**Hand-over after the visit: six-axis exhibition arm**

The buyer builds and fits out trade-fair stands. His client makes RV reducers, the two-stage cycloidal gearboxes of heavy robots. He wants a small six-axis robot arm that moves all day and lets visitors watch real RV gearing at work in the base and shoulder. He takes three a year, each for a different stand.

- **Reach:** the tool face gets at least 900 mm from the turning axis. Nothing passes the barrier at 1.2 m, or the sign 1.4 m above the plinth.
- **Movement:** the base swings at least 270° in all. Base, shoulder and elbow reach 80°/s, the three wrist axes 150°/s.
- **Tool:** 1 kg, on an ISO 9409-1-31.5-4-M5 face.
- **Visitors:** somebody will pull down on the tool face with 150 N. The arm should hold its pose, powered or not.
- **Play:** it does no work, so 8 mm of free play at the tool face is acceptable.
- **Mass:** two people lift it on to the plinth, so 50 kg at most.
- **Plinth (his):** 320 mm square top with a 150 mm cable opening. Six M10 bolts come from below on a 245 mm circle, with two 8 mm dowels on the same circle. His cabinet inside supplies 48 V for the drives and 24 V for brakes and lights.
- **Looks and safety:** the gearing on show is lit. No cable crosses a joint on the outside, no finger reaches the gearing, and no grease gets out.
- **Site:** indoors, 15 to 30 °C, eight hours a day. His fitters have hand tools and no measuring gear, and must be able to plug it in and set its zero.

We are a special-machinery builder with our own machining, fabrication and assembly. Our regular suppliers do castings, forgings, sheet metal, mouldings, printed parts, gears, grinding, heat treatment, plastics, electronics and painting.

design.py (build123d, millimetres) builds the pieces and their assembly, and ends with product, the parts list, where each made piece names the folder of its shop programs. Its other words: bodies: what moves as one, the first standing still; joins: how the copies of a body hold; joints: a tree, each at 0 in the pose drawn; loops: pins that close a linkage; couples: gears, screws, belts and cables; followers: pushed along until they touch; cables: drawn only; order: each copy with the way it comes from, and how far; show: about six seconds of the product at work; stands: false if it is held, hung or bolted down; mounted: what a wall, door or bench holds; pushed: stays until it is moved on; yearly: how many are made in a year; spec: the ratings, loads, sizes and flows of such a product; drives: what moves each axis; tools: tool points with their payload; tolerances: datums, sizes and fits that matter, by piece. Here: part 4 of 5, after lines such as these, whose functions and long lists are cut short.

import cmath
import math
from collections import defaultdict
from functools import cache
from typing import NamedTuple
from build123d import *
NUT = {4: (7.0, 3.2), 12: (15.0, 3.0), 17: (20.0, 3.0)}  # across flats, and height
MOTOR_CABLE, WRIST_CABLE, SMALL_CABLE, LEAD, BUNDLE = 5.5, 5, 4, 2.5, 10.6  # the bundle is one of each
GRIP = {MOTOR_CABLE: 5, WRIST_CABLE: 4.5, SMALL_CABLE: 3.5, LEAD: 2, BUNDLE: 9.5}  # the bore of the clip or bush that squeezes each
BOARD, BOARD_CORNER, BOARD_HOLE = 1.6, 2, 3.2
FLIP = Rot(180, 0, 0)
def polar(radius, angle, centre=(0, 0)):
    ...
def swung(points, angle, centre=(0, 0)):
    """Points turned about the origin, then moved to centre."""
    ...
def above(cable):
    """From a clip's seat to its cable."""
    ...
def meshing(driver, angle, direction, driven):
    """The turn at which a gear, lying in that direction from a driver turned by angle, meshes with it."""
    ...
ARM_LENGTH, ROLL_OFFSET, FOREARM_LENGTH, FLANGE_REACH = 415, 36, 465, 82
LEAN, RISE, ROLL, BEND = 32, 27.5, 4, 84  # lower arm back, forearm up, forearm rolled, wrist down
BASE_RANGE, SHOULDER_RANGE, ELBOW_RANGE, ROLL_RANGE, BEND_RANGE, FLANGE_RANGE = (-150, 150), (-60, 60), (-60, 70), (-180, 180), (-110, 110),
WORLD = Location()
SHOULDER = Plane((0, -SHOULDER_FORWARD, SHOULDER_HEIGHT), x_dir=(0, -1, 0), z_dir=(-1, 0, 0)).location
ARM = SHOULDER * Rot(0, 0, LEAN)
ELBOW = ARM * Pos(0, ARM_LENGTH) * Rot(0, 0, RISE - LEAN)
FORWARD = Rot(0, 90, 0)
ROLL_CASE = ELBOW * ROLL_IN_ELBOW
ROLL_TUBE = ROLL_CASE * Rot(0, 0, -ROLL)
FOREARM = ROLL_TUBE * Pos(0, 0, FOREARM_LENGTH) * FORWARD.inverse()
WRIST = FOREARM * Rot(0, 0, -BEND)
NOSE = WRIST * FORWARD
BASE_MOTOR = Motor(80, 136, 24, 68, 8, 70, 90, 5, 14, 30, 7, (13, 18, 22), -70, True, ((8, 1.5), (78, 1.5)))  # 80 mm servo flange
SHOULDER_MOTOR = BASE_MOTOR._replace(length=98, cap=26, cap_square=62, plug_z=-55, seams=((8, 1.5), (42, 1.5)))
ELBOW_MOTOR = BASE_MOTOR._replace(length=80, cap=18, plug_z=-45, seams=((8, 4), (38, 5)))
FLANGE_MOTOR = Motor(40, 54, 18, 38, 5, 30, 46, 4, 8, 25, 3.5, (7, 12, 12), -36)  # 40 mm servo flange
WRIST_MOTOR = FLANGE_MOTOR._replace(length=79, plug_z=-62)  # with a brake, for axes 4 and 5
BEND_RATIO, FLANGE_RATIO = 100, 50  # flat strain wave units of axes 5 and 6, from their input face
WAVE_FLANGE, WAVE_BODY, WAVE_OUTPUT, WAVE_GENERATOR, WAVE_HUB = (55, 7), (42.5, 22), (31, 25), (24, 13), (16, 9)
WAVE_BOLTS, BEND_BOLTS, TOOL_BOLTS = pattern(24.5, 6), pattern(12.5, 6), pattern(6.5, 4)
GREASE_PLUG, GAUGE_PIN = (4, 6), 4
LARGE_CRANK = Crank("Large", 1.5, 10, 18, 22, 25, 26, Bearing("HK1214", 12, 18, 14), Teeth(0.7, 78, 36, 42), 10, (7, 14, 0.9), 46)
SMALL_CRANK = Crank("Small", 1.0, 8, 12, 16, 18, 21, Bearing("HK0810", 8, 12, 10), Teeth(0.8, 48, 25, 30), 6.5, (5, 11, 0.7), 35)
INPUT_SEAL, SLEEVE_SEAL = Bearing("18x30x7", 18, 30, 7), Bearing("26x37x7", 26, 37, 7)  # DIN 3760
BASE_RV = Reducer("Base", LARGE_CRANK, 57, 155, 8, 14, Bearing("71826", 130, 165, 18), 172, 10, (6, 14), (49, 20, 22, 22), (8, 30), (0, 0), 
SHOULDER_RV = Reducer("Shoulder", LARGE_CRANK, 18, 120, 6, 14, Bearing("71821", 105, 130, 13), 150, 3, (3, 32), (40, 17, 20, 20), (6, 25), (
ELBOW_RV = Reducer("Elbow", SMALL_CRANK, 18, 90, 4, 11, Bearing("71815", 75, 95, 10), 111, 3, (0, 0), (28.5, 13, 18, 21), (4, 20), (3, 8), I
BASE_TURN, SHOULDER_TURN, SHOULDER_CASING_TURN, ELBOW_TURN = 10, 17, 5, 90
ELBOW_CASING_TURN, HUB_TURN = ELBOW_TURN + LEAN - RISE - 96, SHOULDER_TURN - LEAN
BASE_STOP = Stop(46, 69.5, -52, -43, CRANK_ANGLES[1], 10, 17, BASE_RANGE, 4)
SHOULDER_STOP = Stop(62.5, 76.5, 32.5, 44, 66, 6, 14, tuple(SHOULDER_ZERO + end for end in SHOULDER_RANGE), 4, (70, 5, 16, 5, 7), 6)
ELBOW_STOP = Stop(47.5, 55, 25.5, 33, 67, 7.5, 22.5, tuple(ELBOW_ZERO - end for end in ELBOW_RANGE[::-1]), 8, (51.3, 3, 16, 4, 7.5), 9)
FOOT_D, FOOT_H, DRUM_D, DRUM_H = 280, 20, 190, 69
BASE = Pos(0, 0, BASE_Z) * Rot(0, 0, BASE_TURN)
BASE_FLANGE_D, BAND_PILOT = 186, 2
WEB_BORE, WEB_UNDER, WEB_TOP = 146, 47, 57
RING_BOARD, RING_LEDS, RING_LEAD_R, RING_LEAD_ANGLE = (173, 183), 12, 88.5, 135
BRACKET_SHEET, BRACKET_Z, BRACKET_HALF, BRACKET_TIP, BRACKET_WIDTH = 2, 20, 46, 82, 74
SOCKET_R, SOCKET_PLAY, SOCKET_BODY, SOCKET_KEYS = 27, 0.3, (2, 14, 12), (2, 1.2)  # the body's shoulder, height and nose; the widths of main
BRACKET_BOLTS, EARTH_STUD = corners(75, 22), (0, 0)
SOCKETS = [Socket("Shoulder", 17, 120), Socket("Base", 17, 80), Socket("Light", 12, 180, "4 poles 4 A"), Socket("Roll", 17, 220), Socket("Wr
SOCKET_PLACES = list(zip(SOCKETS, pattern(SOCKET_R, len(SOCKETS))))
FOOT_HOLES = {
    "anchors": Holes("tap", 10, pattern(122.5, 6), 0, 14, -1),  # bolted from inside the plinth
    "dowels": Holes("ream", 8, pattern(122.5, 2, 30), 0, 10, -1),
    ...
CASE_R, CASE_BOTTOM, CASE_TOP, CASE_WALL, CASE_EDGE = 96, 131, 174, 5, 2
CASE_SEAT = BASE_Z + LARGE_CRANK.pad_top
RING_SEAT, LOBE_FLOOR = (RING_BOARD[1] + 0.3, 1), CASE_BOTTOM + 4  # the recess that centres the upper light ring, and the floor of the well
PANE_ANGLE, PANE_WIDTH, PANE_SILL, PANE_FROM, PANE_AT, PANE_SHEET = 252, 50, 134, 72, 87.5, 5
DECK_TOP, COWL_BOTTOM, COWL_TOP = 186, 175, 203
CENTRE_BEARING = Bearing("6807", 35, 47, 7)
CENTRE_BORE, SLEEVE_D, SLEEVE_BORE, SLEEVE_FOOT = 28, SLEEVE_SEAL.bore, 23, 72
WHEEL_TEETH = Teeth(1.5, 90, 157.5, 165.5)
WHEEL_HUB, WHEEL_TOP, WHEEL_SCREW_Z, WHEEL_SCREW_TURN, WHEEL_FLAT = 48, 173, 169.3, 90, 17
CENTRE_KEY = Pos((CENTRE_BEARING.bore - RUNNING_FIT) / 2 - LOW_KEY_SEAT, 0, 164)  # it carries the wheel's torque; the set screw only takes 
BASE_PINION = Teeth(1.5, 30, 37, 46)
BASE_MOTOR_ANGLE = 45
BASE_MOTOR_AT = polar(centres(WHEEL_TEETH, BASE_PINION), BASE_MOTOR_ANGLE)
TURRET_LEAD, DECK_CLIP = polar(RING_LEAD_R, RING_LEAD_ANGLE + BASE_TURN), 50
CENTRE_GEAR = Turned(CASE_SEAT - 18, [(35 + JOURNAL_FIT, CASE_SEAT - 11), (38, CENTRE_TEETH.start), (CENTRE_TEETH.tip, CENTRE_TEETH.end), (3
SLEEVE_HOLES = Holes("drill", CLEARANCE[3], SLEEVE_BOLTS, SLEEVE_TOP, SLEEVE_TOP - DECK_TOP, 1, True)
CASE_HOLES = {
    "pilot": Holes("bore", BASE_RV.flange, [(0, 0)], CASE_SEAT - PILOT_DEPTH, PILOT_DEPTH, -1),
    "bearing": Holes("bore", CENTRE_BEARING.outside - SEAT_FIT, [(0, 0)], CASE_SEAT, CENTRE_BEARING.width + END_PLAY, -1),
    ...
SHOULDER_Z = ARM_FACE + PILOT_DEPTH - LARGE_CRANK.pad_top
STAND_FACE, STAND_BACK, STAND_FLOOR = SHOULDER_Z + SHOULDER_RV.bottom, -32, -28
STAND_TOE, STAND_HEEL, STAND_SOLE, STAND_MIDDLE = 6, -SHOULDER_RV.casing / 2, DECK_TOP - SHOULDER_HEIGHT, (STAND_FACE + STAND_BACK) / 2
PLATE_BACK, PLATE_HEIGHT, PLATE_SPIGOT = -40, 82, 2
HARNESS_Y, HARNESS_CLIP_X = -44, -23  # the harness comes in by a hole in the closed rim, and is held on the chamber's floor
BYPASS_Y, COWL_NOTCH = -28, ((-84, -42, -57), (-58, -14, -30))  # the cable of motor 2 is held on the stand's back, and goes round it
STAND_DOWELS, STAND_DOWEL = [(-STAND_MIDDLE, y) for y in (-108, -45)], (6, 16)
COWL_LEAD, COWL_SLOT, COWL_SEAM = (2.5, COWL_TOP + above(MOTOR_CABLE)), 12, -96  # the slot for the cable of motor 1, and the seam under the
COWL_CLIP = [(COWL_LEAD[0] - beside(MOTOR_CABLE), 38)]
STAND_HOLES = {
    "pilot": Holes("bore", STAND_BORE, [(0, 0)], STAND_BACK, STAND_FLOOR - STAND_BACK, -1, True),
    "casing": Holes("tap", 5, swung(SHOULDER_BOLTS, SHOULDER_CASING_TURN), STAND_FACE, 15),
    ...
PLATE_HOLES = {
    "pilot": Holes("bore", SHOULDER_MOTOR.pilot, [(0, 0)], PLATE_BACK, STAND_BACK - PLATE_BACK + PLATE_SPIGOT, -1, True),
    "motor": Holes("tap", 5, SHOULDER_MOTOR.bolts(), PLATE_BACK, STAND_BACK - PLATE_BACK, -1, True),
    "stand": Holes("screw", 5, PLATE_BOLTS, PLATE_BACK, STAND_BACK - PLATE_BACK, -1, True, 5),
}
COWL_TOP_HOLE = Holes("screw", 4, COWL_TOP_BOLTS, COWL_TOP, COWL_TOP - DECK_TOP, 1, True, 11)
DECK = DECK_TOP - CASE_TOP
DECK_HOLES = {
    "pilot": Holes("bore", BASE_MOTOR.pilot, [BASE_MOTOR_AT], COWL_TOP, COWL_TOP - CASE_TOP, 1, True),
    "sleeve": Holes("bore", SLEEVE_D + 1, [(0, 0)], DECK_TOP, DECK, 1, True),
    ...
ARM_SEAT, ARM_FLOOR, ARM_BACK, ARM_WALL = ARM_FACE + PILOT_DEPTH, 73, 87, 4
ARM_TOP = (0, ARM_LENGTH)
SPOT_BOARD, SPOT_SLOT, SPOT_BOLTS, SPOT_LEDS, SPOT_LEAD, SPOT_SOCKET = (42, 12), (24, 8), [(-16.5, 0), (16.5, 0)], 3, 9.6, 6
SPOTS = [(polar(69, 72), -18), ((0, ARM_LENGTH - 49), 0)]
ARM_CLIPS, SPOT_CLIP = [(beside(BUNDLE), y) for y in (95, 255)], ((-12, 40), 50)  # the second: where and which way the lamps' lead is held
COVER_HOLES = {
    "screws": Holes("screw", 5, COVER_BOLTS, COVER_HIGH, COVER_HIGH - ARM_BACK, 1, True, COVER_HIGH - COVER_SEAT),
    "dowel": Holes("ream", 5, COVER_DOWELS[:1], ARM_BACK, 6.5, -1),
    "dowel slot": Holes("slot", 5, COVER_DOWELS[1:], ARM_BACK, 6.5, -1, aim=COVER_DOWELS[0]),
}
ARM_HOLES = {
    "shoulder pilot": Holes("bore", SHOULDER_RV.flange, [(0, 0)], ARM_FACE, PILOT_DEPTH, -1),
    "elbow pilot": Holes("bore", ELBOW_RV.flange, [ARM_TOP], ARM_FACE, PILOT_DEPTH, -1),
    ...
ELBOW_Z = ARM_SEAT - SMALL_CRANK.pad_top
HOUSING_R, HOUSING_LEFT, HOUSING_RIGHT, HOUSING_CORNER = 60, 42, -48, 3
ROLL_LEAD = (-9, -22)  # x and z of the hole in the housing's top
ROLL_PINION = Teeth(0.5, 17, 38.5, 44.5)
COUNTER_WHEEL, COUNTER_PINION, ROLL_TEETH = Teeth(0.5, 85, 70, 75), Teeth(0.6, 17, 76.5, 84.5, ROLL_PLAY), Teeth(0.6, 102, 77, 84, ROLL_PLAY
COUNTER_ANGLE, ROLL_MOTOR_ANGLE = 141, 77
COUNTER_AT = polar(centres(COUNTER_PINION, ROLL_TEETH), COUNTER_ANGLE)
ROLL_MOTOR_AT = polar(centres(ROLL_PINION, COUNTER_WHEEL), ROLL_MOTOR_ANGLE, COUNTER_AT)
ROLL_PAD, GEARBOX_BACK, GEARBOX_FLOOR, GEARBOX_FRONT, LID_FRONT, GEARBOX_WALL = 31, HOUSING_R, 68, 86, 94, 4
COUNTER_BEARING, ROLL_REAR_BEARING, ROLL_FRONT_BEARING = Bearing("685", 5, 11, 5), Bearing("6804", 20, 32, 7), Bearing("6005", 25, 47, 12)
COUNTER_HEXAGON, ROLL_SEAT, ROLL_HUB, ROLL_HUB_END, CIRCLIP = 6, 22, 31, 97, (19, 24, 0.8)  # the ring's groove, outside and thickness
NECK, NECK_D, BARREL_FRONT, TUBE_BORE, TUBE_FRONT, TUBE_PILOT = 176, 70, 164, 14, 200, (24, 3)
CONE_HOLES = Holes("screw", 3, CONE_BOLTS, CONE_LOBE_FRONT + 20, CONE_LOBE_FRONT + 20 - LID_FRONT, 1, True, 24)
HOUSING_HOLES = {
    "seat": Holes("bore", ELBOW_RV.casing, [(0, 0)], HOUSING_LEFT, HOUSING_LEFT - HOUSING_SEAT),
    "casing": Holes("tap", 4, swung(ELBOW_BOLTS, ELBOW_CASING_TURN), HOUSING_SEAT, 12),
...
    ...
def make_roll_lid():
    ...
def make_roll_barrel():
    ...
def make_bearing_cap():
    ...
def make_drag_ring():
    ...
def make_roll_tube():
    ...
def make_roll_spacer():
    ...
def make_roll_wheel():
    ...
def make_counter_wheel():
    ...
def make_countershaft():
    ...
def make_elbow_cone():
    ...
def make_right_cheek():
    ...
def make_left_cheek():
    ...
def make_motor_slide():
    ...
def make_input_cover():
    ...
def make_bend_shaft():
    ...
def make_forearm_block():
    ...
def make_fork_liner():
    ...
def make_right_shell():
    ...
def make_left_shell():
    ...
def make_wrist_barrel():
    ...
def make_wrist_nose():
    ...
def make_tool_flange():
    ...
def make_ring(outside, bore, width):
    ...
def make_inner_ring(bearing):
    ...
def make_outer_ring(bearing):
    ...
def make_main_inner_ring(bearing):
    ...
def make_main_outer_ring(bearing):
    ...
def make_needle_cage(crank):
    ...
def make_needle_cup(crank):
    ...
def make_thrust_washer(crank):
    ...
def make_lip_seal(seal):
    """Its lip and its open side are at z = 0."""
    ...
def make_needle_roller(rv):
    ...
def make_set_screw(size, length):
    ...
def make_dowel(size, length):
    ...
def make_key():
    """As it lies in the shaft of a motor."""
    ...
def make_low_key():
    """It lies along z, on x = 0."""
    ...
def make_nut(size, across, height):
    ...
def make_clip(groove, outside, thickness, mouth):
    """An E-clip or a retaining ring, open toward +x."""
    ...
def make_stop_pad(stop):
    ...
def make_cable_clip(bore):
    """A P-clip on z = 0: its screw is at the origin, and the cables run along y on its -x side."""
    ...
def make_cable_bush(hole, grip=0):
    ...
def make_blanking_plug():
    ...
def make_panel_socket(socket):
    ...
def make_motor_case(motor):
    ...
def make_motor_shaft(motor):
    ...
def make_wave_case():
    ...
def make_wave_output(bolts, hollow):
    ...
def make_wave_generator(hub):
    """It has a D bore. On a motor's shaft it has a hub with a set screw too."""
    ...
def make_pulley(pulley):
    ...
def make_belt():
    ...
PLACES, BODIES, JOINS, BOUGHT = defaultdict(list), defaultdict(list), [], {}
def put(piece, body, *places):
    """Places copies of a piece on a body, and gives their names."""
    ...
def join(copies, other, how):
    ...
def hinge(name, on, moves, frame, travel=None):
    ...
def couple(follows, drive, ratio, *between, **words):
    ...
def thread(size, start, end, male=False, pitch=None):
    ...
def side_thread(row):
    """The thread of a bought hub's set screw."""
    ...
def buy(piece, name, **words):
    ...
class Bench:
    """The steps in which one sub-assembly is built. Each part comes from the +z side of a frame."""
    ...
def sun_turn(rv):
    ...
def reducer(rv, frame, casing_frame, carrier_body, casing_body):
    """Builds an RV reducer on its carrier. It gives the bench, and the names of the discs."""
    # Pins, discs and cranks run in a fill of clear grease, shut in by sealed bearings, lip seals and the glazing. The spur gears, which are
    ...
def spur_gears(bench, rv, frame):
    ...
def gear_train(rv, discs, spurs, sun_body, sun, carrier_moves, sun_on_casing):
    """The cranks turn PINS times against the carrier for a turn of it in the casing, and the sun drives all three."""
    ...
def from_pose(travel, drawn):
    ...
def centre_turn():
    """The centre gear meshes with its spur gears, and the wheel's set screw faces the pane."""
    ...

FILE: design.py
def build_base(robot):
    floor, centre = Rot(0, 0, BASE_TURN), Rot(0, 0, centre_turn())
    robot.fit("Foot", "base", floor)
    robot.stop_pads("base", BASE, "Base", ["Foot-1"] * 2)
    hinge("base", "base", "turret", BASE, BASE_RANGE)
    rv, discs = reducer(BASE_RV, BASE, BASE, "turret", "base")
    gear, centre_rings = Bench("centre gear"), [("centre gear", "Centre gear-1")]
    gear.fit("Centre gear", "centre gear", centre)
    gear.bearings(CENTRE_BEARING, [Pos(0, 0, CENTRE_GEAR.start)], FLIP, centre_rings, [("turret", None)])
    rv.mount(gear, WORLD)
    spurs = spur_gears(rv, BASE_RV, BASE)
    hinge("centre gear", "turret", "centre gear", Pos(0, 0, CASE_SEAT))
    gear_train(BASE_RV, discs, spurs, "centre gear", "Centre gear-1", True, False)
    robot.mount(rv, WORLD)
    robot.screws("base", floor, FOOT_HOLES["casing"].backs(), 4, 16)

    panel, sheet = Bench("socket panel"), floor * Pos(0, 0, BRACKET_Z)
    panel.fit("Socket bracket", "base", floor)
    for (name, size, coding, poles), at in SOCKET_PLACES:
        socket = buy(f"{name} socket", f"M{size} x 1 panel socket with cable clamp, coding key at {coding} degrees, 60 V, {poles}", material="brass", finish="nickel",
                     grams=30 if size == 17 else 17, threads=[thread(size, (0, 0, 0), (0, 0, -SOCKET_BODY[2]), True, 1)])
        nut = buy(f"Socket nut M{size}", f"M{size} x 1 panel nut", material="brass", finish="nickel", grams=3 if size == 17 else 2,
                  threads=[thread(size, (0, 0, 0), (0, 0, NUT[size][1]), False, 1)])
        panel.fit(socket, "base", sheet * Pos(*at, BRACKET_SHEET), travel=40)
        panel.fit(nut, "base", sheet * Pos(*at) * FLIP, travel=40)
    panel.screws("base", sheet, [Pos(*EARTH_STUD, BRACKET_SHEET)], 4, 12)
    panel.fit(buy("Nut M4", "ISO4032 M4"), "base", sheet * Pos(*EARTH_STUD) * FLIP, travel=30)
    robot.mount(panel, FLIP)
    robot.screws("base", floor, [Pos(*at, WEB_UNDER - BRACKET_SHEET) * FLIP for at in BRACKET_BOLTS], 4, 10)
    join([robot.fit("Light ring", "base", floor * Pos(0, 0, DRUM_H + BAND_PILOT) * Rot(0, 0, RING_LEAD_ANGLE))], "Base casing-1", "glue")
    join([robot.fit("Base glazing", "base", BASE)], "Base casing-1", "glue")
    join([robot.fit("Clear band", "base", WORLD)], "Base casing-1", "glue")

    case = Bench("gear case")
    case.fit("Gear case", "turret", WORLD)
    case.bearings(CENTRE_BEARING, [Pos(0, 0, CASE_SEAT)], FLIP, centre_rings, [("turret", "Gear case-1")])
    join([case.fit("Light ring", "turret", floor * Pos(0, 0, CASE_BOTTOM + RING_SEAT[1]) * Rot(0, 0, RING_LEAD_ANGLE) * FLIP)], "Gear case-1", "glue")
    robot.mount(case, WORLD)
    robot.screws("turret", WORLD, CASE_HOLES["pads"].seats(), 5, 16)
    robot.low_key("centre gear", centre * CENTRE_KEY)
    robot.fit("Centre wheel", "centre gear", centre)
    robot.set_screw("centre gear", centre * Rot(0, 0, WHEEL_SCREW_TURN), WHEEL_FLAT, WHEEL_SCREW_Z, 4, 6)
    pane = Rot(0, 0, PANE_ANGLE) * Pos(PANE_AT, 0, (PANE_SILL + CASE_TOP) / 2) * Rot(0, 90, 0) * Rot(0, 0, 90)
    join([robot.fit("Case pane", "turret", pane, travel=40)], "Gear case-1", "glue")
    robot.dowels("turret", WORLD, CASE_HOLES["deck dowels"], 12, "Gear case-1")

    deck = Bench("deck")
    deck.fit("Deck", "turret", WORLD)
    deck.fit("Cable sleeve", "turret", WORLD)
    deck.screws("turret", WORLD, SLEEVE_HOLES.places(), 3, 8)
    deck.cable_clip("turret", DECK_HOLES["clip"].places()[0] * Rot(0, 0, RING_LEAD_ANGLE + BASE_TURN + 90), LEAD)
    deck.dowels("turret", WORLD, DECK_HOLES["stand dowels"], STAND_DOWEL[1], "Deck-1")
    deck.fit("Shoulder stand", "turret", SHOULDER, WORLD)
    deck.screws("turret", WORLD, DECK_HOLES["stand"].seats(), 6, 16)
    deck.cable_clip("turret", SHOULDER * STAND_HOLES["clip"].places()[0] * Rot(0, 0, 90), BUNDLE)
    deck.cable_clip("turret", SHOULDER * STAND_HOLES["back clip"].places()[0] * Rot(0, 0, -90), MOTOR_CABLE)
    deck.bushes("turret", SHOULDER, STAND_HOLES["harness"], "Shoulder stand-1")
    robot.mount(deck, WORLD)
    robot.screws("turret", WORLD, DECK_HOLES["case"].seats(), 5, 16)


def build_shoulder(robot):
    middle, right = SHOULDER * Pos(0, 0, SHOULDER_Z), SHOULDER * FLIP
    carrier_frame, casing_frame = middle * Rot(0, 0, SHOULDER_TURN), middle * Rot(0, 0, SHOULDER_CASING_TURN)
    hinge("shoulder", "turret", "lower arm", middle, from_pose(SHOULDER_RANGE, LEAN))
    rv, discs = reducer(SHOULDER_RV, carrier_frame, casing_frame, "lower arm", "turret")
    spurs = spur_gears(rv, SHOULDER_RV, carrier_frame)
    join([rv.fit("Shoulder glazing", "turret", casing_frame, right)], "Shoulder casing-1", "glue")
    robot.mount(rv, SHOULDER)
    robot.screws("turret", casing_frame, casing_holes(SHOULDER_RV)["screws"].seats(), 5, 70)
    robot.screws("turret", SHOULDER, STAND_HOLES["root"].seats(), 5, 30)
    robot.fit("Motor plate", "turret", SHOULDER, right)
    robot.screws("turret", SHOULDER, PLATE_HOLES["stand"].seats(), 5, 12)
    robot.fit("Shoulder guard", "turret", SHOULDER, right)
    robot.geared_motor("Shoulder", SHOULDER_GEAR, "Shoulder input gear", "turret", SHOULDER * Pos(0, 0, PLATE_BACK) * Rot(0, 0, 180), SHOULDER_TURN + sun_turn(SHOULDER_RV) - 180, 16)
    gear_train(SHOULDER_RV, discs, spurs, "shoulder rotor", "Shoulder input gear-1", True, True)


def build_lower_arm(robot):
    arm = Bench("lower arm")
    arm.fit("Lower arm", "lower arm", ARM)
    join([arm.fit("Hub pane", "lower arm", ARM * Pos(0, 0, ARM_SEAT), ARM * FLIP, 40)], "Lower arm-1", "glue")
    arm.dowels("lower arm", ARM, ARM_HOLES["cover dowels"], 12, "Lower arm-1")
    boards = [ARM * Pos(*at, ARM_FLOOR + BOARD) * Rot(0, 0, turn) for at, turn in SPOTS]
    arm.step(put("Spot board", "lower arm", *[board * FLIP for board in boards]), ARM, 40)
    arm.screws("lower arm", WORLD, [board * Pos(*at) for board in boards for at in SPOT_BOLTS], 3, 8)
    for cables in ("shoulder cables", "elbow cables"):
        arm.bushes("lower arm", ARM, ARM_HOLES[cables], "Lower arm-1")
    for at in ARM_CLIPS:
        arm.cable_clip("lower arm", ARM * Pos(*at, ARM_FLOOR), BUNDLE)
    arm.cable_clip("lower arm", ARM * ARM_HOLES["lead clip"].places()[0] * Rot(0, 0, SPOT_CLIP[1] - 90), LEAD)
    robot.mount(arm, ARM)
    robot.screws("lower arm", ARM, ARM_HOLES["shoulder pads"].seats(), 5, 16)


def close_turret(robot):
    """The cowls go on, and come off, with the lower arm in place. The left one is lifted off the deck and drawn back, with motor 1 out."""
    robot.steps.append({"put": put("Left cowl", "turret", WORLD), "path": [[0, 0, DECK + 1], [0, FOOT_D, 0]]})
    robot.screws("turret", WORLD, COWL_TOP_HOLE.seats(), 4, 16)
    robot.cable_clip("turret", Pos(*COWL_CLIP[0], COWL_TOP) * Rot(0, 0, 180), MOTOR_CABLE, 25)
    pinion = meshing(WHEEL_TEETH, centre_turn(), BASE_MOTOR_ANGLE, BASE_PINION)
    robot.geared_motor("Base", BASE_GEAR, "Base pinion", "turret", Pos(*BASE_MOTOR_AT, COWL_TOP) * Rot(0, 0, 180) * FLIP, 180 - pinion, 20)
    couple("base rotor", "centre gear", WHEEL_TEETH.count / BASE_PINION.count, "Base pinion-1", "Centre wheel-1")
    cowl = Bench("front cowl")
    cowl.fit("Front cowl", "turret", WORLD)
    join([cowl.fit("Shoulder window", "turret", SHOULDER)], "Front cowl-1", "glue")
    robot.mount(cowl, SHOULDER * FORWARD)
    robot.fit("Right cowl", "turret", WORLD, SHOULDER * FLIP, 220)
    robot.tapping_screws("turret", WORLD, DECK_HOLES["cowl"].seats(), 19)


def build_elbow(robot):
    middle, elbow = ELBOW * Pos(0, 0, ELBOW_Z), Bench("elbow")
    casing_frame, carrier_turn = middle * Rot(0, 0, ELBOW_CASING_TURN), ELBOW_TURN + LEAN - RISE
    hinge("elbow", "lower arm", "elbow", middle, from_pose(ELBOW_RANGE, RISE - LEAN))
    elbow.fit("Elbow housing", "elbow", ELBOW)
    for lead, grips in (("lead", MOTOR_CABLE), ("roll cable", SMALL_CABLE)):
        elbow.bushes("elbow", ELBOW, HOUSING_HOLES[lead], "Elbow housing-1", grips)
    rv, discs = reducer(ELBOW_RV, middle * Rot(0, 0, carrier_turn), casing_frame, "lower arm", "elbow")
    spurs = spur_gears(rv, ELBOW_RV, middle * Rot(0, 0, carrier_turn))
    elbow.mount(rv, ELBOW)
    elbow.screws("elbow", casing_frame, casing_holes(ELBOW_RV)["screws"].seats(), 4, 55)
    join([elbow.fit("Elbow ring", "elbow", ELBOW)], "Elbow casing-1", "glue")
    elbow.fit("Elbow guard", "elbow", ELBOW, ELBOW * FLIP)
    elbow.geared_motor("Elbow", ELBOW_GEAR, "Elbow input gear", "elbow", ELBOW * Pos(0, 0, HOUSING_RIGHT) * Rot(0, 0, 180), carrier_turn + sun_turn(ELBOW_RV) - 180, 16)
    gear_train(ELBOW_RV, discs, spurs, "elbow rotor", "Elbow input gear-1", False, True)
    robot.mount(elbow, ELBOW * FLIP)
    robot.screws("lower arm", ARM, ARM_HOLES["elbow pads"].seats(), 4, 16)
    robot.fit("Arm cover", "lower arm", ARM)
    robot.screws("lower arm", ARM, COVER_HOLES["screws"].seats(), 5, 16, 50)

def build_roll_drive(robot):
    case, rear = ROLL_CASE, ROLL_CASE * FLIP
    turn = meshing(ROLL_TEETH, -ROLL, COUNTER_ANGLE, COUNTER_PINION)
    counter, on_counter, on_tube = case * Pos(*COUNTER_AT) * Rot(0, 0, turn), [("counter", "Countershaft-1")], [("forearm", "Roll tube-1")]
    hinge("roll", "elbow", "forearm", case * Pos(0, 0, BARREL_FRONT), from_pose(ROLL_RANGE, -ROLL))
    hinge("drag ring", "forearm", "drag ring", case * Pos(0, 0, DRAG_RING.start), (-DRAG_SLACK, DRAG_SLACK))
    hinge("counter", "elbow", "counter", counter * Pos(0, 0, COUNTER_WHEEL.end))
    robot.dowels("elbow", ELBOW, HOUSING_HOLES["dowels"], 10, "Elbow housing-1", 5.3)
    gearbox = Bench("roll gearbox")
    gearbox.fit("Roll gearbox", "elbow", case)
    gearbox.bearings(ROLL_REAR_BEARING, [case * Pos(0, 0, GEARBOX_FLOOR - ROLL_REAR_BEARING.width)], case, on_tube, [("elbow", "Roll gearbox-1")], "glue")  # the tube slides in, with retaining compound
    gearbox.dowels("elbow", case, GEARBOX_HOLES["lid dowels"], 10, "Roll gearbox-1", 5.3)
    gearbox.geared_motor("Roll", ROLL_GEAR, "Roll pinion", "elbow", case * Pos(*ROLL_MOTOR_AT, ROLL_PAD), meshing(COUNTER_WHEEL, turn, ROLL_MOTOR_ANGLE, ROLL_PINION), 12)
    robot.mount(gearbox, case)
    robot.screws("elbow", case, GEARBOX_HOLES["housing"].seats(), 4, 16)
    shaft = Bench("countershaft")
    shaft.fit("Countershaft", "counter", counter)
    join([shaft.fit("Counter wheel", "counter", counter, rear, 40)], "Countershaft-1", "glue")  # retaining compound on the hexagon
    shaft.bearings(COUNTER_BEARING, [counter * Pos(0, 0, COUNTERSHAFT.start)], rear, on_counter, [("elbow", None)])  # pressed on by its inner ring, it slides into the gearbox
    robot.mount(shaft, case)

    tube = Bench("roll tube")
    tube.fit("Roll tube", "forearm", ROLL_TUBE)
    tube.fit("Drag ring", "drag ring", ROLL_TUBE, rear)
    tube.fit("Bearing cap", "elbow", case * Pos(0, 0, BARREL_FRONT), rear)
    tube.bearings(ROLL_FRONT_BEARING, [case * Pos(0, 0, BARREL_FRONT - ROLL_FRONT_BEARING.width)], rear, on_tube, [("elbow", "Roll barrel-1")])
    tube.low_key("forearm", ROLL_TUBE * ROLL_KEY)
    lid = Bench("roll lid")
    lid.fit("Roll lid", "elbow", case)
    lid.bearings(COUNTER_BEARING, [counter * Pos(0, 0, GEARBOX_FRONT)], rear, [("counter", None)], [("elbow", "Roll lid-1")])  # pressed in by its outer ring, it slides on to the shaft
    lid.fit("Roll barrel", "elbow", case)
    lid.screws("elbow", case, LID_HOLES["barrel"].seats(), 4, 10)
    lid.mount(tube, case)
    lid.screws("elbow", case, ROLL_BARREL_HOLES["cap"].places(-CAP_SHEET), 3, 8, 45)
    lid.fit("Roll spacer", "forearm", ROLL_TUBE, rear)
    join([lid.fit("Roll wheel", "forearm", ROLL_TUBE, rear)], "Roll tube-1", "press")  # warmed, with the tube standing on its flange
    circlip = buy("Retaining ring", "spiral retaining ring for a 20 shaft, 0.8 thick", material="spring steel", finish="blackened steel", flexible=True)
    lid.fit(circlip, "forearm", ROLL_TUBE * Pos(0, 0, ROLL_TEETH.start - CIRCLIP[2]), rear, 30)
    robot.mount(lid, case)
    robot.screws("elbow", case, LID_HOLES["gearbox"].seats(), 4, 12)
    robot.fit("Elbow cone", "elbow", case, travel=200)  # like the roll gears under it, it comes off after the forearm
    robot.screws("elbow", case, CONE_HOLES.seats(), 3, 10)
    couple("counter", "roll", -ROLL_TEETH.count / COUNTER_PINION.count, "Countershaft-1", "Roll wheel-1")
    couple("roll rotor", "counter", -COUNTER_WHEEL.count / ROLL_PINION.count, "Roll pinion-1", "Counter wheel-1")


def build_forearm(robot):
    right, unit = FOREARM * FLIP, FOREARM * Pos(0, 0, BEND_UNIT_Z)
    motor = FOREARM * Pos(*BEND_MOTOR_AT, BEND_MOTOR_Z) * FLIP
    hinge("bend", "forearm", "wrist", FOREARM, from_pose(BEND_RANGE, -BEND))
    hinge("bend generator", "forearm", "bend generator", unit)
    hinge("bend rotor", "forearm", "bend rotor", motor)
    robot.dowels("forearm", ROLL_TUBE, TUBE_HOLES["dowel"], 10, "Roll tube-1")
    robot.fit("Forearm block", "forearm", FOREARM, ROLL_TUBE)
    robot.screws("forearm", FOREARM, BLOCK_HOLES["tube"].seats(), 5, 20, 60)
    robot.cable_clip("forearm", FOREARM * BLOCK_HOLES["clip"].places()[0] * Rot(0, 0, 90), WRIST_CABLE)
    for dowels in ("left dowels", "right dowels"):
        robot.dowels("forearm", FOREARM, BLOCK_HOLES[dowels], 12, "Forearm block-1")

    def pulley(bench, piece, kind, body, at, screw):
        place, words = FOREARM * Pos(*at, PULLEY_Z) * Rot(0, 0, 90 if body == "bend generator" else -90), ", with hub" * bool(kind.hub[1])
        buy(piece, f"timing pulley {PULLEY_TEETH}-3M-{BELT_WIDTH}, bore {kind.bore}{words}", material="aluminium", finish="aluminium", threads=side_thread(kind.screw))
        bench.fit(piece, body, place, right, 30)
        bench.set_screw(body, place, kind.flat, -kind.screw.at[0][0], 3, screw)

    slide = Bench("bend motor")
    slide.fit("Motor slide", "forearm", FOREARM)
    slide.motor("Bend", WRIST_MOTOR, "forearm", "bend rotor", motor, 90)
    slide.motor_screws("forearm", motor, WRIST_MOTOR, 10)
    pulley(slide, "Motor pulley", MOTOR_PULLEY, "bend rotor", BEND_MOTOR_AT, 4)
    cover, on_shaft = Bench("input cover"), [("bend generator", "Bend shaft-1")]
    cover.fit("Input cover", "forearm", unit)
    cover.bearings(OUTER_INPUT_BEARING, [unit * Pos(0, 0, OUTER_INPUT_Z)], unit, on_shaft, [("forearm", "Input cover-1")])
    cover.fit("Bend shaft", "bend generator", unit * Rot(0, 0, 90))
    join(["Bend reducer generator-1"], "Bend shaft-1", "glue")  # retaining compound on the flatted seat

    side = Bench("right cheek")
    side.fit("Right cheek", "forearm", FOREARM)
    side.dowels("forearm", FOREARM, RIGHT_CHEEK_HOLES["stop"], BEND_STOP_PIN[1], "Right cheek-1", CHEEK)
    side.wave_unit("Bend", BEND_RATIO, BEND_BOLTS, ("forearm", "wrist", "bend generator"), unit, (0, -BEND, 90), right)
    side.mount(cover, right, 60)
    side.screws("forearm", unit, INPUT_COVER_HOLES.seats(), 3, 16)
    side.bearings(INNER_INPUT_BEARING, [unit * Pos(0, 0, INNER_INPUT_Z)], unit, on_shaft, [("wrist", None)])  # pressed on by its inner ring; the outer ring floats in the output
    pulley(side, "Pulley", DRIVEN_PULLEY, "bend generator", (0, 0), 5)
    side.mount(slide, FOREARM, 60)
    side.screws("forearm", FOREARM, [Pos(*at, -CHEEK_OUT) * FLIP for at in SLIDE_BOLTS], 4, 12)  # on the belt's side, to set its tension
    belt = buy("Belt", f"timing belt {BELT_TEETH * BELT_PITCH}-3M-{BELT_WIDTH}", material="rubber CR", finish="black rubber")
    side.steps.append({"put": put(belt, "forearm", FOREARM * Pos(0, 0, PULLEY_Z)), "in_place": "wound"})
    robot.mount(side, right)
    robot.screws("forearm", FOREARM, RIGHT_CHEEK_HOLES["block"].seats(), 5, 16)
    robot.fit("Fork liner", "forearm", FOREARM)
    robot.tapping_screws("forearm", FOREARM, RIGHT_CHEEK_HOLES["liner"].seats(), 16)
    robot.fit("Wrist barrel", "wrist", WRIST)
    robot.screws("wrist", WRIST, WRIST_HOLES["output"].backs(), 3, 8)
    robot.dowels("wrist", WRIST, WRIST_HOLES["dowels"], NOSE_DOWEL[1], "Wrist barrel-1", DOWEL_LAND - NOSE_DOWEL_FOOT)

    side, board = Bench("left cheek"), FOREARM * Pos(*JUNCTION_AT, CHEEK_OUT)
    side.fit("Left cheek", "forearm", FOREARM)
    side.bearings(PIVOT_BEARING, [FOREARM * Pos(0, 0, FORK_HALF)], right, [("wrist", "Wrist barrel-1")], [("forearm", "Left cheek-1")])
    side.step(put(buy("Board spacer", f"nylon spacer 5 x 3.2 x {JUNCTION_SPACER}", material="PA6", finish="white plastic"), "forearm", *[board * Pos(*at) for at in JUNCTION_BOLTS]), FOREARM, 30)
    side.fit("Junction board", "forearm", board * Pos(0, 0, JUNCTION_SPACER), travel=30)
    side.screws("forearm", board, [Pos(*at, JUNCTION_SPACER + BOARD) for at in JUNCTION_BOLTS], 3, 12)
    side.cable_clip("forearm", FOREARM * Pos(*FORE_CLIP, CHEEK_OUT) * Rot(0, 0, 90), SMALL_CABLE)
    robot.mount(side, FOREARM)
    robot.screws("forearm", FOREARM, LEFT_CHEEK_HOLES["block"].seats(), 5, 16)
    robot.tapping_screws("forearm", FOREARM, LEFT_CHEEK_HOLES["liner"].seats(), 16)
    couple("bend generator", "bend", -BEND_RATIO, "Bend reducer generator-1", "Bend reducer output-1", unit=True)
    couple("bend rotor", "bend generator", None, "Motor pulley-1", "Pulley-1", belt="Belt-1")


def build_wrist(robot):
    nose, unit, motor = Bench("nose"), NOSE * Pos(0, 0, NOSE_UNIT_Z), NOSE * Pos(0, 0, NOSE_MOTOR_Z) * Rot(0, 0, 180)
    hinge("flange", "wrist", "flange", NOSE * Pos(0, 0, TOOL_FACE), FLANGE_RANGE)
    hinge("flange rotor", "wrist", "flange rotor", motor)
    nose.fit("Wrist nose", "wrist", NOSE)
    nose.motor("Flange", FLANGE_MOTOR, "wrist", "flange rotor", motor, GENERATOR_TURN - 180)
    nose.motor_screws("wrist", motor, FLANGE_MOTOR, 10)
    nose.wave_unit("Flange", FLANGE_RATIO, TOOL_BOLTS, ("wrist", "flange", "flange rotor"), unit, (0, 0, GENERATOR_TURN), NOSE, threads=side_thread(GENERATOR_SCREW))
    nose.set_screw("flange rotor", unit * Rot(0, 0, GENERATOR_TURN), FLANGE_MOTOR.flat, -WAVE_HUB[1] / 2, 3, 4, NOSE_D / 2)
    plug = buy("Blanking plug", f"rubber blanking plug for a {KEY_HOLE} mm hole, {KEY_PLUG_LENGTH} long", material="rubber NBR", finish="white rubber")
    join([nose.fit(plug, "wrist", NOSE * NOSE_HOLES["key"].places()[0], travel=20)], "Wrist nose-1", "press")
    nose.screws("wrist", unit, [Pos(*at, WAVE_FLANGE[1]) for at in WAVE_BOLTS], 3, 12)
    nose.fit("Tool flange", "flange", NOSE, travel=40)
    nose.screws("flange", NOSE, TOOL_HOLES["output"].seats(), 3, 8)
    robot.mount(nose, NOSE, 120)
    robot.screws("wrist", WRIST, WRIST_HOLES["nose"].seats(), 3, 40)
    post = WRIST * WRIST_HOLES["clip"].places()[0]
    spacer = put(buy("Clip post", "aluminium spacer {} x {} x {}".format(*CLIP_POST), material="aluminium", finish="aluminium"), "wrist", post)
    robot.step(spacer, post, WRIST_D)
    robot.cable_clip("wrist", post * Pos(0, 0, CLIP_POST[2]) * Rot(0, 0, -90), SMALL_CABLE, 25, WRIST)
    shell = Bench("right shell")
    shell.fit("Right shell", "forearm", FOREARM)
    join(shell.step(put(buy("Insert M3", f"INSERT M3x{INSERT[1]}"), "forearm", *[FOREARM * Pos(*at, -CHEEK_OUT) for at in HIDDEN_BOLTS]), FOREARM, 20), "Right shell-1", "press")  # set hot
    robot.mount(shell, FOREARM * FLIP)
    robot.screws("forearm", FOREARM, RIGHT_CHEEK_HOLES["shell"].seats(), 3, 8, 2 * FORE_HALF)
    robot.fit("Left shell", "forearm", FOREARM)
    robot.screws("forearm", FOREARM, SHELL_HOLES.seats(), 3, 20)
    couple("flange rotor", "flange", -FLANGE_RATIO, "Flange reducer generator-1", "Flange reducer output-1", unit=True)


ROBOT = Bench("robot")
for build in (build_base, build_shoulder, build_lower_arm, close_turret, build_elbow, build_roll_drive, build_forearm, build_wrist):
    build(ROBOT)

# ---------------------------------------------------------------- harness

BEND_DIAMETERS = 3.3
IN_BUNDLE = {MOTOR_CABLE: (0, -2), SMALL_CABLE: (2.3, 1.5), WRIST_CABLE: (-1.6, 1.5), LEAD: (-3.2, -1.4)}  # where each lies, squeezed in a clip
SLEEVE_LANE, SOCKET_TOP = 7.3, BRACKET_Z + BRACKET_SHEET + SOCKET_BODY[1]
JUNCTION_Z = CHEEK_OUT + JUNCTION_SPACER + BOARD + 3


def on(body, frame, *spots):
    return [(body, (frame * Pos(*spot)).position) for spot in spots]


def cable(diameter, route, finish="black rubber"):
    """A cable along straight runs, bent at each corner."""
    ways = [(b[1] - a[1]).normalized() for a, b in zip(route, route[1:])]
    through = [(*route[0], ways[0])]
    for (body, corner), before, after in zip(route[1:], ways, ways[1:]):
        reach = BEND_DIAMETERS * diameter * math.tan(math.radians(before.get_angle(after)) / 2)
        through += [(body, corner - before * reach, before), (body, corner + after * reach, after)] if reach > 0.3 else [(body, corner, after)]
    return {"d": diameter, "finish": finish, "through": [[body, list(at), list(along)] for body, at, along in through + [(*route[-1], ways[-1])]]}


def up_the_sleeve(socket, top, lane=SLEEVE_LANE):
    """From a socket into the sleeve, in which the cables twist as the base turns."""
    angle = BASE_TURN + 360 * socket / len(SOCKETS)
    outer, inner = polar(SOCKET_R, angle), polar(lane, angle)
    return on("base", WORLD, (*outer, SOCKET_TOP), (*outer, SOCKET_TOP + 8), (*inner, SLEEVE_FOOT - 6)) + on("turret", WORLD, (*inner, top))


def through_post(rv, post, turn, centre=(0, 0), shift=(0, 0)):
    x, y = swung(rv.on_posts(0), turn, centre)[post]
    return x + shift[0], y + shift[1]


def over_the_shoulder(size, level, post, shift, coil, height):
    """Through the stand's rim and clip, round its chamber in a slack coil, and through a post of the carrier."""
    x, y = through_post(SHOULDER_RV, post, SHOULDER_TURN, shift=shift)
    entry, held = ((HARNESS_Y + IN_BUNDLE[size][0], z + IN_BUNDLE[size][1]) for z in (STAND_MIDDLE, STAND_FLOOR + above(BUNDLE)))
    straight = (STAND_HEEL - 12, *entry), (STAND_HEEL + 25, *entry), (HARNESS_CLIP_X - 6, *held), (HARNESS_CLIP_X + 8, *held)
    return on("turret", SHOULDER, *straight, *[(*at, level) for at in coil]) + on("lower arm", SHOULDER, (x, y, level), (x, y, height))


def along_the_arm(size):
    ((_, low), (_, high)), x, z = ARM_CLIPS, -IN_BUNDLE[size][1], ARM_FLOOR + above(BUNDLE) + IN_BUNDLE[size][0]
    return on("lower arm", ARM, (x, low - 12, z), (x, high + 20, z))


def through_the_elbow(post, level):
    at = through_post(ELBOW_RV, post, ELBOW_TURN, ARM_TOP)
    return on("lower arm", ARM, (*at, ARM_BACK + 4), (*at, level))


def harness():
    lights, ring_angle = polar(SOCKET_R, BASE_TURN + 120), BASE_TURN + RING_LEAD_ANGLE
    plug = lambda motor, face: face + motor.plug_z + motor.plug[2] / 2
    spots = [ARM * Pos(*at, ARM_FLOOR + BOARD + SPOT_SOCKET) * Rot(0, 0, turn) for at, turn in SPOTS]
    board_rear, board_front = (JUNCTION_AT[0] + side * JUNCTION_BOARD[0] / 2 for side in (-1, 1))
    base_plug = BASE_MOTOR_AT[0] - BASE_MOTOR.plug_x, BASE_MOTOR_AT[1]
    roll_plug = ROLL_MOTOR_AT[0] + WRIST_MOTOR.plug_x + WRIST_MOTOR.plug[0] / 2, ROLL_MOTOR_AT[1], ROLL_PAD + WRIST_MOTOR.plug_z
    clipped, spot_clip = DECK_TOP + above(LEAD), ARM * Pos(*SPOT_CLIP[0], ARM_FLOOR + above(LEAD)) * Rot(0, 0, SPOT_CLIP[1])
    bend_plug, on_block = BEND_MOTOR_AT[0] + WRIST_MOTOR.plug_x, BLOCK_FRONT + above(WRIST_CABLE)
    outer_coil = [polar(60, 45 * k - 67.5) for k in range(5)]
    on_cheek, on_stand = (JUNCTION_LANES[1], CHEEK_OUT + above(SMALL_CABLE)), (STAND_HEEL - above(MOTOR_CABLE), BYPASS_Y)
    wrist_loop = [(*polar(LOOP_R, angle), LOOP_Z) for angle in range(110, -120, -45)] + [(*polar(LOOP_R + 4, angle), LOOP_Z) for angle in (-155, -198)]
    return [
        cable(MOTOR_CABLE, up_the_sleeve(1, COWL_LEAD[1]) + on("turret", WORLD, (COWL_LEAD[0], base_plug[1], COWL_LEAD[1]), (*base_plug, COWL_TOP - plug(BASE_MOTOR, 0)))),
        cable(MOTOR_CABLE, up_the_sleeve(0, 216) + on("turret", SHOULDER, (*on_stand, 10), (*on_stand, -40), (-SHOULDER_MOTOR.plug_x, 0, -62), (-SHOULDER_MOTOR.plug_x, 0, plug(SHOULDER_MOTOR, PLATE_BACK)))),
        cable(MOTOR_CABLE, up_the_sleeve(5, 208) + over_the_shoulder(MOTOR_CABLE, -24.5, 0, (0, 2.2), [(21, -50), (50, -21), (50, 26)], ARM_BACK + 4) + along_the_arm(MOTOR_CABLE) + through_the_elbow(2, -14)
              + on("elbow", ELBOW, (5, 42, -14), (-26, 33, -14), (-ELBOW_MOTOR.plug_x, 0, -14), (-ELBOW_MOTOR.plug_x, 0, plug(ELBOW_MOTOR, HOUSING_RIGHT)))),
        cable(SMALL_CABLE, up_the_sleeve(3, 216) + over_the_shoulder(SMALL_CABLE, -24.5, 0, (0, -2.8), [(18, -43), (43, -18), (43, 21)], ARM_BACK - 2) + along_the_arm(SMALL_CABLE) + through_the_elbow(1, ROLL_LEAD[1])
              + on("elbow", ELBOW, (-34, -18, ROLL_LEAD[1]), (-36, 20, ROLL_LEAD[1]), (ROLL_LEAD[0], 31, ROLL_LEAD[1]), (ROLL_LEAD[0], ROLL_OFFSET + roll_plug[1], ROLL_LEAD[1])) + on("elbow", ROLL_CASE, roll_plug)),
        cable(WRIST_CABLE, up_the_sleeve(4, 204) + over_the_shoulder(WRIST_CABLE, -24.5, 1, (1.5, 0), [*outer_coil, (-38, 28)], ARM_BACK + 8) + along_the_arm(WRIST_CABLE) + through_the_elbow(0, -30)
              + on("elbow", ELBOW, (0, 25, -30), (9, 31, -5), (27, ROLL_OFFSET, 0), (GEARBOX_BACK, ROLL_OFFSET, 0)) + on("forearm", FOREARM, (on_block, 0, 0), (on_block, 0, JUNCTION_Z), (board_rear, JUNCTION_LANES[0], JUNCTION_Z))),
        cable(SMALL_CABLE, on("forearm", FOREARM, (board_front, JUNCTION_LANES[0], JUNCTION_Z), (bend_plug + 1, -8, JUNCTION_Z), (bend_plug, -3, BEND_MOTOR_Z - WRIST_MOTOR.plug_z + WRIST_MOTOR.plug[2] / 2))),
        cable(SMALL_CABLE, on("forearm", FOREARM, (board_front, JUNCTION_LANES[1], JUNCTION_Z), (FORE_CLIP[0] - 15, *on_cheek), (FORE_CLIP[0] + 32, *on_cheek), *wrist_loop)
              + on("wrist", WRIST, (FLANGE_PLUG_X, 0, LOOP_Z), (FLANGE_PLUG_X, 0, FLANGE_MOTOR.plug_x + FLANGE_MOTOR.plug[0] / 2))),
        cable(LEAD, on("base", WORLD, (*lights, SOCKET_TOP), (*lights, SOCKET_TOP + 12), (*polar(66, ring_angle), SOCKET_TOP), (*TURRET_LEAD, SOCKET_TOP), (*TURRET_LEAD, DRUM_H + BAND_PILOT))),
        cable(LEAD, up_the_sleeve(2, 197) + on("turret", Rot(0, 0, ring_angle), (26, 0, 197), (DECK_CLIP - 9, 0, clipped), (DECK_CLIP + 9, 0, clipped), (73, 0, 196), (RING_LEAD_R, 0, 196), (RING_LEAD_R, 0, CASE_BOTTOM + RING_SEAT[1]))),
        cable(LEAD, up_the_sleeve(2, 212, 0) + over_the_shoulder(LEAD, -18, 1, (-3, 0), [*outer_coil, (-44, 24)], ARM_BACK) + on("lower arm", spot_clip, (-9, 0, 0), (8, 0, 0))
              + on("lower arm", spots[0], (-SPOT_LEAD - 4, -14, 9), (-SPOT_LEAD, 0, 9), (-SPOT_LEAD, 0, 0))),
        cable(LEAD, on("lower arm", spots[0], (SPOT_LEAD, 0, 0), (SPOT_LEAD, 0, 14)) + along_the_arm(LEAD) + on("lower arm", spots[1], (-SPOT_LEAD, 0, 10), (-SPOT_LEAD, 0, 0))),
        cable(LEAD, on("base", WORLD, (*polar(SOCKET_R, BASE_TURN), SOCKET_TOP), (*polar(SOCKET_R, BASE_TURN), SOCKET_TOP + 10), (*EARTH_STUD, SOCKET_TOP + 10), (*EARTH_STUD, BRACKET_Z + BRACKET_SHEET + 4)), "#9ab820 rubber"),
        cable(SMALL_CABLE, on("forearm", FOREARM, *[(board_rear - out, JUNCTION_LANES[k], JUNCTION_Z) for k, out in ((0, 0), (0, 15), (1, 15), (1, 0))])),
    ]


if __name__ == "__main__":
    assembly = Compound(children=[
        *[at * make_foot() for at in PLACES["Foot"]],  # Foot
        *[at * make_large_crank() for at in PLACES["Large crank"]],  # Large crank
        *[at * make_base_carrier() for at in PLACES["Base carrier"]],  # Base carrier
        *[at * make_base_casing() for at in PLACES["Base casing"]],  # Base casing
        *[at * make_base_disc() for at in PLACES["Base upper disc"]],  # Base upper disc
        *[at * make_base_disc() for at in PLACES["Base lower disc"]],  # Base lower disc
        *[at * make_large_race() for at in PLACES["Large race"]],  # Large race
        *[at * make_base_shim() for at in PLACES["Base shim"]],  # Base shim
        *[at * make_base_hold_flange() for at in PLACES["Base hold flange"]],  # Base hold flange
        *[at * make_centre_gear() for at in PLACES["Centre gear"]],  # Centre gear
        *[at * make_large_spur_gear() for at in PLACES["Large spur gear"]],  # Large spur gear
        *[at * make_socket_bracket() for at in PLACES["Socket bracket"]],  # Socket bracket
        *[at * make_light_ring() for at in PLACES["Light ring"]],  # Light ring
        *[at * make_base_glazing() for at in PLACES["Base glazing"]],  # Base glazing
        *[at * make_clear_band() for at in PLACES["Clear band"]],  # Clear band
        *[at * make_gear_case() for at in PLACES["Gear case"]],  # Gear case
        *[at * make_centre_wheel() for at in PLACES["Centre wheel"]],  # Centre wheel
        *[at * make_case_pane() for at in PLACES["Case pane"]],  # Case pane
        *[at * make_deck() for at in PLACES["Deck"]],  # Deck
        *[at * make_cable_sleeve() for at in PLACES["Cable sleeve"]],  # Cable sleeve
        *[at * make_shoulder_stand() for at in PLACES["Shoulder stand"]],  # Shoulder stand
        *[at * make_shoulder_carrier() for at in PLACES["Shoulder carrier"]],  # Shoulder carrier
        *[at * make_shoulder_casing() for at in PLACES["Shoulder casing"]],  # Shoulder casing
        *[at * make_shoulder_disc() for at in PLACES["Shoulder disc"]],  # Shoulder disc
        *[at * make_shoulder_shim() for at in PLACES["Shoulder shim"]],  # Shoulder shim
        *[at * make_shoulder_hold_flange() for at in PLACES["Shoulder hold flange"]],  # Shoulder hold flange
        *[at * make_shoulder_stop() for at in PLACES["Shoulder stop"]],  # Shoulder stop
        *[at * make_shoulder_glazing() for at in PLACES["Shoulder glazing"]],  # Shoulder glazing
        *[at * make_motor_plate() for at in PLACES["Motor plate"]],  # Motor plate
        *[at * make_shoulder_guard() for at in PLACES["Shoulder guard"]],  # Shoulder guard
        *[at * make_shoulder_input_gear() for at in PLACES["Shoulder input gear"]],  # Shoulder input gear
        *[at * make_lower_arm() for at in PLACES["Lower arm"]],  # Lower arm
        *[at * make_hub_pane() for at in PLACES["Hub pane"]],  # Hub pane
        *[at * make_spot_board() for at in PLACES["Spot board"]],  # Spot board
        *[at * make_left_cowl() for at in PLACES["Left cowl"]],  # Left cowl
        *[at * make_base_pinion() for at in PLACES["Base pinion"]],  # Base pinion
        *[at * make_front_cowl() for at in PLACES["Front cowl"]],  # Front cowl
        *[at * make_shoulder_window() for at in PLACES["Shoulder window"]],  # Shoulder window
        *[at * make_right_cowl() for at in PLACES["Right cowl"]],  # Right cowl
        *[at * make_elbow_housing() for at in PLACES["Elbow housing"]],  # Elbow housing
        *[at * make_small_crank() for at in PLACES["Small crank"]],  # Small crank
        *[at * make_elbow_carrier() for at in PLACES["Elbow carrier"]],  # Elbow carrier
        *[at * make_elbow_casing() for at in PLACES["Elbow casing"]],  # Elbow casing
        *[at * make_elbow_disc() for at in PLACES["Elbow disc"]],  # Elbow disc
        *[at * make_small_race() for at in PLACES["Small race"]],  # Small race
        *[at * make_elbow_shim() for at in PLACES["Elbow shim"]],  # Elbow shim
        *[at * make_elbow_hold_flange() for at in PLACES["Elbow hold flange"]],  # Elbow hold flange
        *[at * make_elbow_stop() for at in PLACES["Elbow stop"]],  # Elbow stop
        *[at * make_small_spur_gear() for at in PLACES["Small spur gear"]],  # Small spur gear
        *[at * make_elbow_ring() for at in PLACES["Elbow ring"]],  # Elbow ring
        *[at * make_elbow_guard() for at in PLACES["Elbow guard"]],  # Elbow guard
        *[at * make_elbow_input_gear() for at in PLACES["Elbow input gear"]],  # Elbow input gear
        *[at * make_arm_cover() for at in PLACES["Arm cover"]],  # Arm cover
        *[at * make_roll_gearbox() for at in PLACES["Roll gearbox"]],  # Roll gearbox

        *[at * make_roll_pinion() for at in PLACES["Roll pinion"]],  # Roll pinion
        *[at * make_countershaft() for at in PLACES["Countershaft"]],  # Countershaft
        *[at * make_counter_wheel() for at in PLACES["Counter wheel"]],  # Counter wheel
        *[at * make_roll_tube() for at in PLACES["Roll tube"]],  # Roll tube
        *[at * make_drag_ring() for at in PLACES["Drag ring"]],  # Drag ring
        *[at * make_bearing_cap() for at in PLACES["Bearing cap"]],  # Bearing cap
        *[at * make_roll_lid() for at in PLACES["Roll lid"]],  # Roll lid
        *[at * make_roll_barrel() for at in PLACES["Roll barrel"]],  # Roll barrel
        *[at * make_roll_spacer() for at in PLACES["Roll spacer"]],  # Roll spacer
        *[at * make_roll_wheel() for at in PLACES["Roll wheel"]],  # Roll wheel
        *[at * make_elbow_cone() for at in PLACES["Elbow cone"]],  # Elbow cone
        *[at * make_forearm_block() for at in PLACES["Forearm block"]],  # Forearm block
        *[at * make_motor_slide() for at in PLACES["Motor slide"]],  # Motor slide
        *[at * make_input_cover() for at in PLACES["Input cover"]],  # Input cover
        *[at * make_bend_shaft() for at in PLACES["Bend shaft"]],  # Bend shaft
        *[at * make_right_cheek() for at in PLACES["Right cheek"]],  # Right cheek
        *[at * make_fork_liner() for at in PLACES["Fork liner"]],  # Fork liner
        *[at * make_wrist_barrel() for at in PLACES["Wrist barrel"]],  # Wrist barrel
        *[at * make_left_cheek() for at in PLACES["Left cheek"]],  # Left cheek
        *[at * make_junction_board() for at in PLACES["Junction board"]],  # Junction board
        *[at * make_wrist_nose() for at in PLACES["Wrist nose"]],  # Wrist nose
        *[at * make_tool_flange() for at in PLACES["Tool flange"]],  # Tool flange
        *[at * make_right_shell() for at in PLACES["Right shell"]],  # Right shell
        *[at * make_left_shell() for at in PLACES["Left shell"]],  # Left shell
        *[at * make_stop_pad(BASE_STOP) for at in PLACES["Base stop pad"]],  # Base stop pad
        *[at * make_stop_pad(SHOULDER_STOP) for at in PLACES["Shoulder stop pad"]],  # Shoulder stop pad
        *[at * make_stop_pad(ELBOW_STOP) for at in PLACES["Elbow stop pad"]],  # Elbow stop pad
        *[at * make_main_inner_ring(BASE_RV.main) for at in PLACES["Bearing 71826 inner ring"]],  # Bearing 71826 inner ring
        *[at * make_main_outer_ring(BASE_RV.main) for at in PLACES["Bearing 71826 outer ring"]],  # Bearing 71826 outer ring
        *[at * make_needle_cage(LARGE_CRANK) for at in PLACES["Large needle cage"]],  # Large needle cage
        *[at * make_needle_cup(LARGE_CRANK) for at in PLACES["Large needle cup"]],  # Large needle cup
        *[at * make_thrust_washer(LARGE_CRANK) for at in PLACES["Large thrust washer"]],  # Large thrust washer
        *[at * make_lip_seal(SLEEVE_SEAL) for at in PLACES["Lip seal 26"]],  # Lip seal 26
        *[at * make_lip_seal(INPUT_SEAL) for at in PLACES["Lip seal 18"]],  # Lip seal 18
        *[at * make_set_screw(*GREASE_PLUG) for at in PLACES["Grease plug"]],  # Grease plug
        *[at * make_needle_roller(BASE_RV) for at in PLACES["Base pin"]],  # Base pin
        *[at * make_inner_ring(CENTRE_BEARING) for at in PLACES["Bearing 6807 inner ring"]],  # Bearing 6807 inner ring
        *[at * make_outer_ring(CENTRE_BEARING) for at in PLACES["Bearing 6807 outer ring"]],  # Bearing 6807 outer ring
        *[at * make_clip(*LARGE_CRANK.clip, 0.83 * LARGE_CRANK.clip[0]) for at in PLACES["Large E-clip"]],  # Large E-clip
        *[at * make_panel_socket(SOCKETS[0]) for at in PLACES["Shoulder socket"]],  # Shoulder socket
        *[at * make_panel_socket(SOCKETS[1]) for at in PLACES["Base socket"]],  # Base socket
        *[at * make_panel_socket(SOCKETS[2]) for at in PLACES["Light socket"]],  # Light socket
        *[at * make_panel_socket(SOCKETS[3]) for at in PLACES["Roll socket"]],  # Roll socket
        *[at * make_panel_socket(SOCKETS[4]) for at in PLACES["Wrist socket"]],  # Wrist socket
        *[at * make_panel_socket(SOCKETS[5]) for at in PLACES["Elbow socket"]],  # Elbow socket
        *[at * make_nut(12, *NUT[12]) for at in PLACES["Socket nut M12"]],  # Socket nut M12
        *[at * make_nut(17, *NUT[17]) for at in PLACES["Socket nut M17"]],  # Socket nut M17
        *[at * make_cable_clip(GRIP[LEAD]) for at in PLACES["Cable clip 2"]],  # Cable clip 2
        *[at * make_cable_clip(GRIP[SMALL_CABLE]) for at in PLACES["Cable clip 3.5"]],  # Cable clip 3.5
        *[at * make_cable_clip(GRIP[WRIST_CABLE]) for at in PLACES["Cable clip 4.5"]],  # Cable clip 4.5
        *[at * make_cable_clip(GRIP[MOTOR_CABLE]) for at in PLACES["Cable clip 5"]],  # Cable clip 5
        *[at * make_cable_clip(GRIP[BUNDLE]) for at in PLACES["Cable clip 9.5"]],  # Cable clip 9.5
        *[at * make_ring(*CLIP_POST) for at in PLACES["Clip post"]],  # Clip post
        *[at * make_low_key() for at in PLACES["Low key"]],  # Low key
        *[at * make_main_inner_ring(SHOULDER_RV.main) for at in PLACES["Bearing 71821 inner ring"]],  # Bearing 71821 inner ring
        *[at * make_main_outer_ring(SHOULDER_RV.main) for at in PLACES["Bearing 71821 outer ring"]],  # Bearing 71821 outer ring
        *[at * make_needle_roller(SHOULDER_RV) for at in PLACES["Shoulder pin"]],  # Shoulder pin
        *[at * make_motor_case(SHOULDER_MOTOR) for at in PLACES["Shoulder motor case"]],  # Shoulder motor case
        *[at * make_motor_shaft(SHOULDER_MOTOR) for at in PLACES["Shoulder motor shaft"]],  # Shoulder motor shaft
        *[at * make_key() for at in PLACES["Key"]],  # Key
        *[at * make_cable_bush(13) for at in PLACES["Cable bush 13"]],  # Cable bush 13
        *[at * make_cable_bush(10) for at in PLACES["Cable bush 10"]],  # Cable bush 10
        *[at * make_motor_case(BASE_MOTOR) for at in PLACES["Base motor case"]],  # Base motor case
        *[at * make_motor_shaft(BASE_MOTOR) for at in PLACES["Base motor shaft"]],  # Base motor shaft
        *[at * make_cable_bush(7, GRIP[SMALL_CABLE]) for at in PLACES["Strain relief bush 7"]],  # Strain relief bush 7
        *[at * make_cable_bush(8, GRIP[MOTOR_CABLE]) for at in PLACES["Strain relief bush 8"]],  # Strain relief bush 8
        *[at * make_main_inner_ring(ELBOW_RV.main) for at in PLACES["Bearing 71815 inner ring"]],  # Bearing 71815 inner ring
        *[at * make_main_outer_ring(ELBOW_RV.main) for at in PLACES["Bearing 71815 outer ring"]],  # Bearing 71815 outer ring
        *[at * make_needle_cage(SMALL_CRANK) for at in PLACES["Small needle cage"]],  # Small needle cage
        *[at * make_needle_cup(SMALL_CRANK) for at in PLACES["Small needle cup"]],  # Small needle cup
        *[at * make_thrust_washer(SMALL_CRANK) for at in PLACES["Small thrust washer"]],  # Small thrust washer
        *[at * make_needle_roller(ELBOW_RV) for at in PLACES["Elbow pin"]],  # Elbow pin
        *[at * make_clip(*SMALL_CRANK.clip, 0.83 * SMALL_CRANK.clip[0]) for at in PLACES["Small E-clip"]],  # Small E-clip
        *[at * make_motor_case(ELBOW_MOTOR) for at in PLACES["Elbow motor case"]],  # Elbow motor case
        *[at * make_motor_shaft(ELBOW_MOTOR) for at in PLACES["Elbow motor shaft"]],  # Elbow motor shaft
        *[at * make_inner_ring(ROLL_REAR_BEARING) for at in PLACES["Bearing 6804 inner ring"]],  # Bearing 6804 inner ring
        *[at * make_outer_ring(ROLL_REAR_BEARING) for at in PLACES["Bearing 6804 outer ring"]],  # Bearing 6804 outer ring
        *[at * make_inner_ring(COUNTER_BEARING) for at in PLACES["Bearing 685 inner ring"]],  # Bearing 685 inner ring
        *[at * make_outer_ring(COUNTER_BEARING) for at in PLACES["Bearing 685 outer ring"]],  # Bearing 685 outer ring
        *[at * make_motor_case(WRIST_MOTOR) for at in PLACES["Roll motor case"]],  # Roll motor case
        *[at * make_motor_shaft(WRIST_MOTOR) for at in PLACES["Roll motor shaft"]],  # Roll motor shaft
        *[at * make_inner_ring(ROLL_FRONT_BEARING) for at in PLACES["Bearing 6005 inner ring"]],  # Bearing 6005 inner ring
        *[at * make_outer_ring(ROLL_FRONT_BEARING) for at in PLACES["Bearing 6005 outer ring"]],  # Bearing 6005 outer ring
        *[at * make_clip(*CIRCLIP, 3) for at in PLACES["Retaining ring"]],  # Retaining ring
        *[at * make_wave_case() for at in PLACES["Bend reducer case"]],  # Bend reducer case
        *[at * make_wave_output(BEND_BOLTS, hollow=True) for at in PLACES["Bend reducer output"]],  # Bend reducer output
        *[at * make_wave_generator(hub=False) for at in PLACES["Bend reducer generator"]],  # Bend reducer generator
        *[at * make_motor_case(WRIST_MOTOR) for at in PLACES["Bend motor case"]],  # Bend motor case
        *[at * make_motor_shaft(WRIST_MOTOR) for at in PLACES["Bend motor shaft"]],  # Bend motor shaft
        *[at * make_pulley(DRIVEN_PULLEY) for at in PLACES["Pulley"]],  # Pulley
        *[at * make_pulley(MOTOR_PULLEY) for at in PLACES["Motor pulley"]],  # Motor pulley
        *[at * make_inner_ring(OUTER_INPUT_BEARING) for at in PLACES["Bearing MR106 inner ring"]],  # Bearing MR106 inner ring
        *[at * make_outer_ring(OUTER_INPUT_BEARING) for at in PLACES["Bearing MR106 outer ring"]],  # Bearing MR106 outer ring
        *[at * make_belt() for at in PLACES["Belt"]],  # Belt
        *[at * make_inner_ring(PIVOT_BEARING) for at in PLACES["Bearing 6808 inner ring"]],  # Bearing 6808 inner ring
        *[at * make_outer_ring(PIVOT_BEARING) for at in PLACES["Bearing 6808 outer ring"]],  # Bearing 6808 outer ring
        *[at * make_ring(5, 3.2, JUNCTION_SPACER) for at in PLACES["Board spacer"]],  # Board spacer
        *[at * make_motor_case(FLANGE_MOTOR) for at in PLACES["Flange motor case"]],  # Flange motor case
        *[at * make_motor_shaft(FLANGE_MOTOR) for at in PLACES["Flange motor shaft"]],  # Flange motor shaft
        *[at * make_wave_case() for at in PLACES["Flange reducer case"]],  # Flange reducer case
        *[at * make_wave_output(TOOL_BOLTS, hollow=False) for at in PLACES["Flange reducer output"]],  # Flange reducer output
        *[at * make_wave_generator(hub=True) for at in PLACES["Flange reducer generator"]],  # Flange reducer generator
        *[at * make_blanking_plug() for at in PLACES["Blanking plug"]],  # Blanking plug
        *[at * make_dowel(4, 10) for at in PLACES["Dowel 4x10"]],  # Dowel 4x10
        *[at * make_dowel(4, 12) for at in PLACES["Dowel 4x12"]],  # Dowel 4x12
        *[at * make_dowel(4, 20) for at in PLACES["Dowel 4x20"]],  # Dowel 4x20
        *[at * make_dowel(5, 10) for at in PLACES["Dowel 5x10"]],  # Dowel 5x10
        *[at * make_dowel(5, 12) for at in PLACES["Dowel 5x12"]],  # Dowel 5x12
        *[at * make_dowel(6, 16) for at in PLACES["Dowel 6x16"]],  # Dowel 6x16
        *[at * make_dowel(8, 20) for at in PLACES["Dowel 8x20"]],  # Dowel 8x20
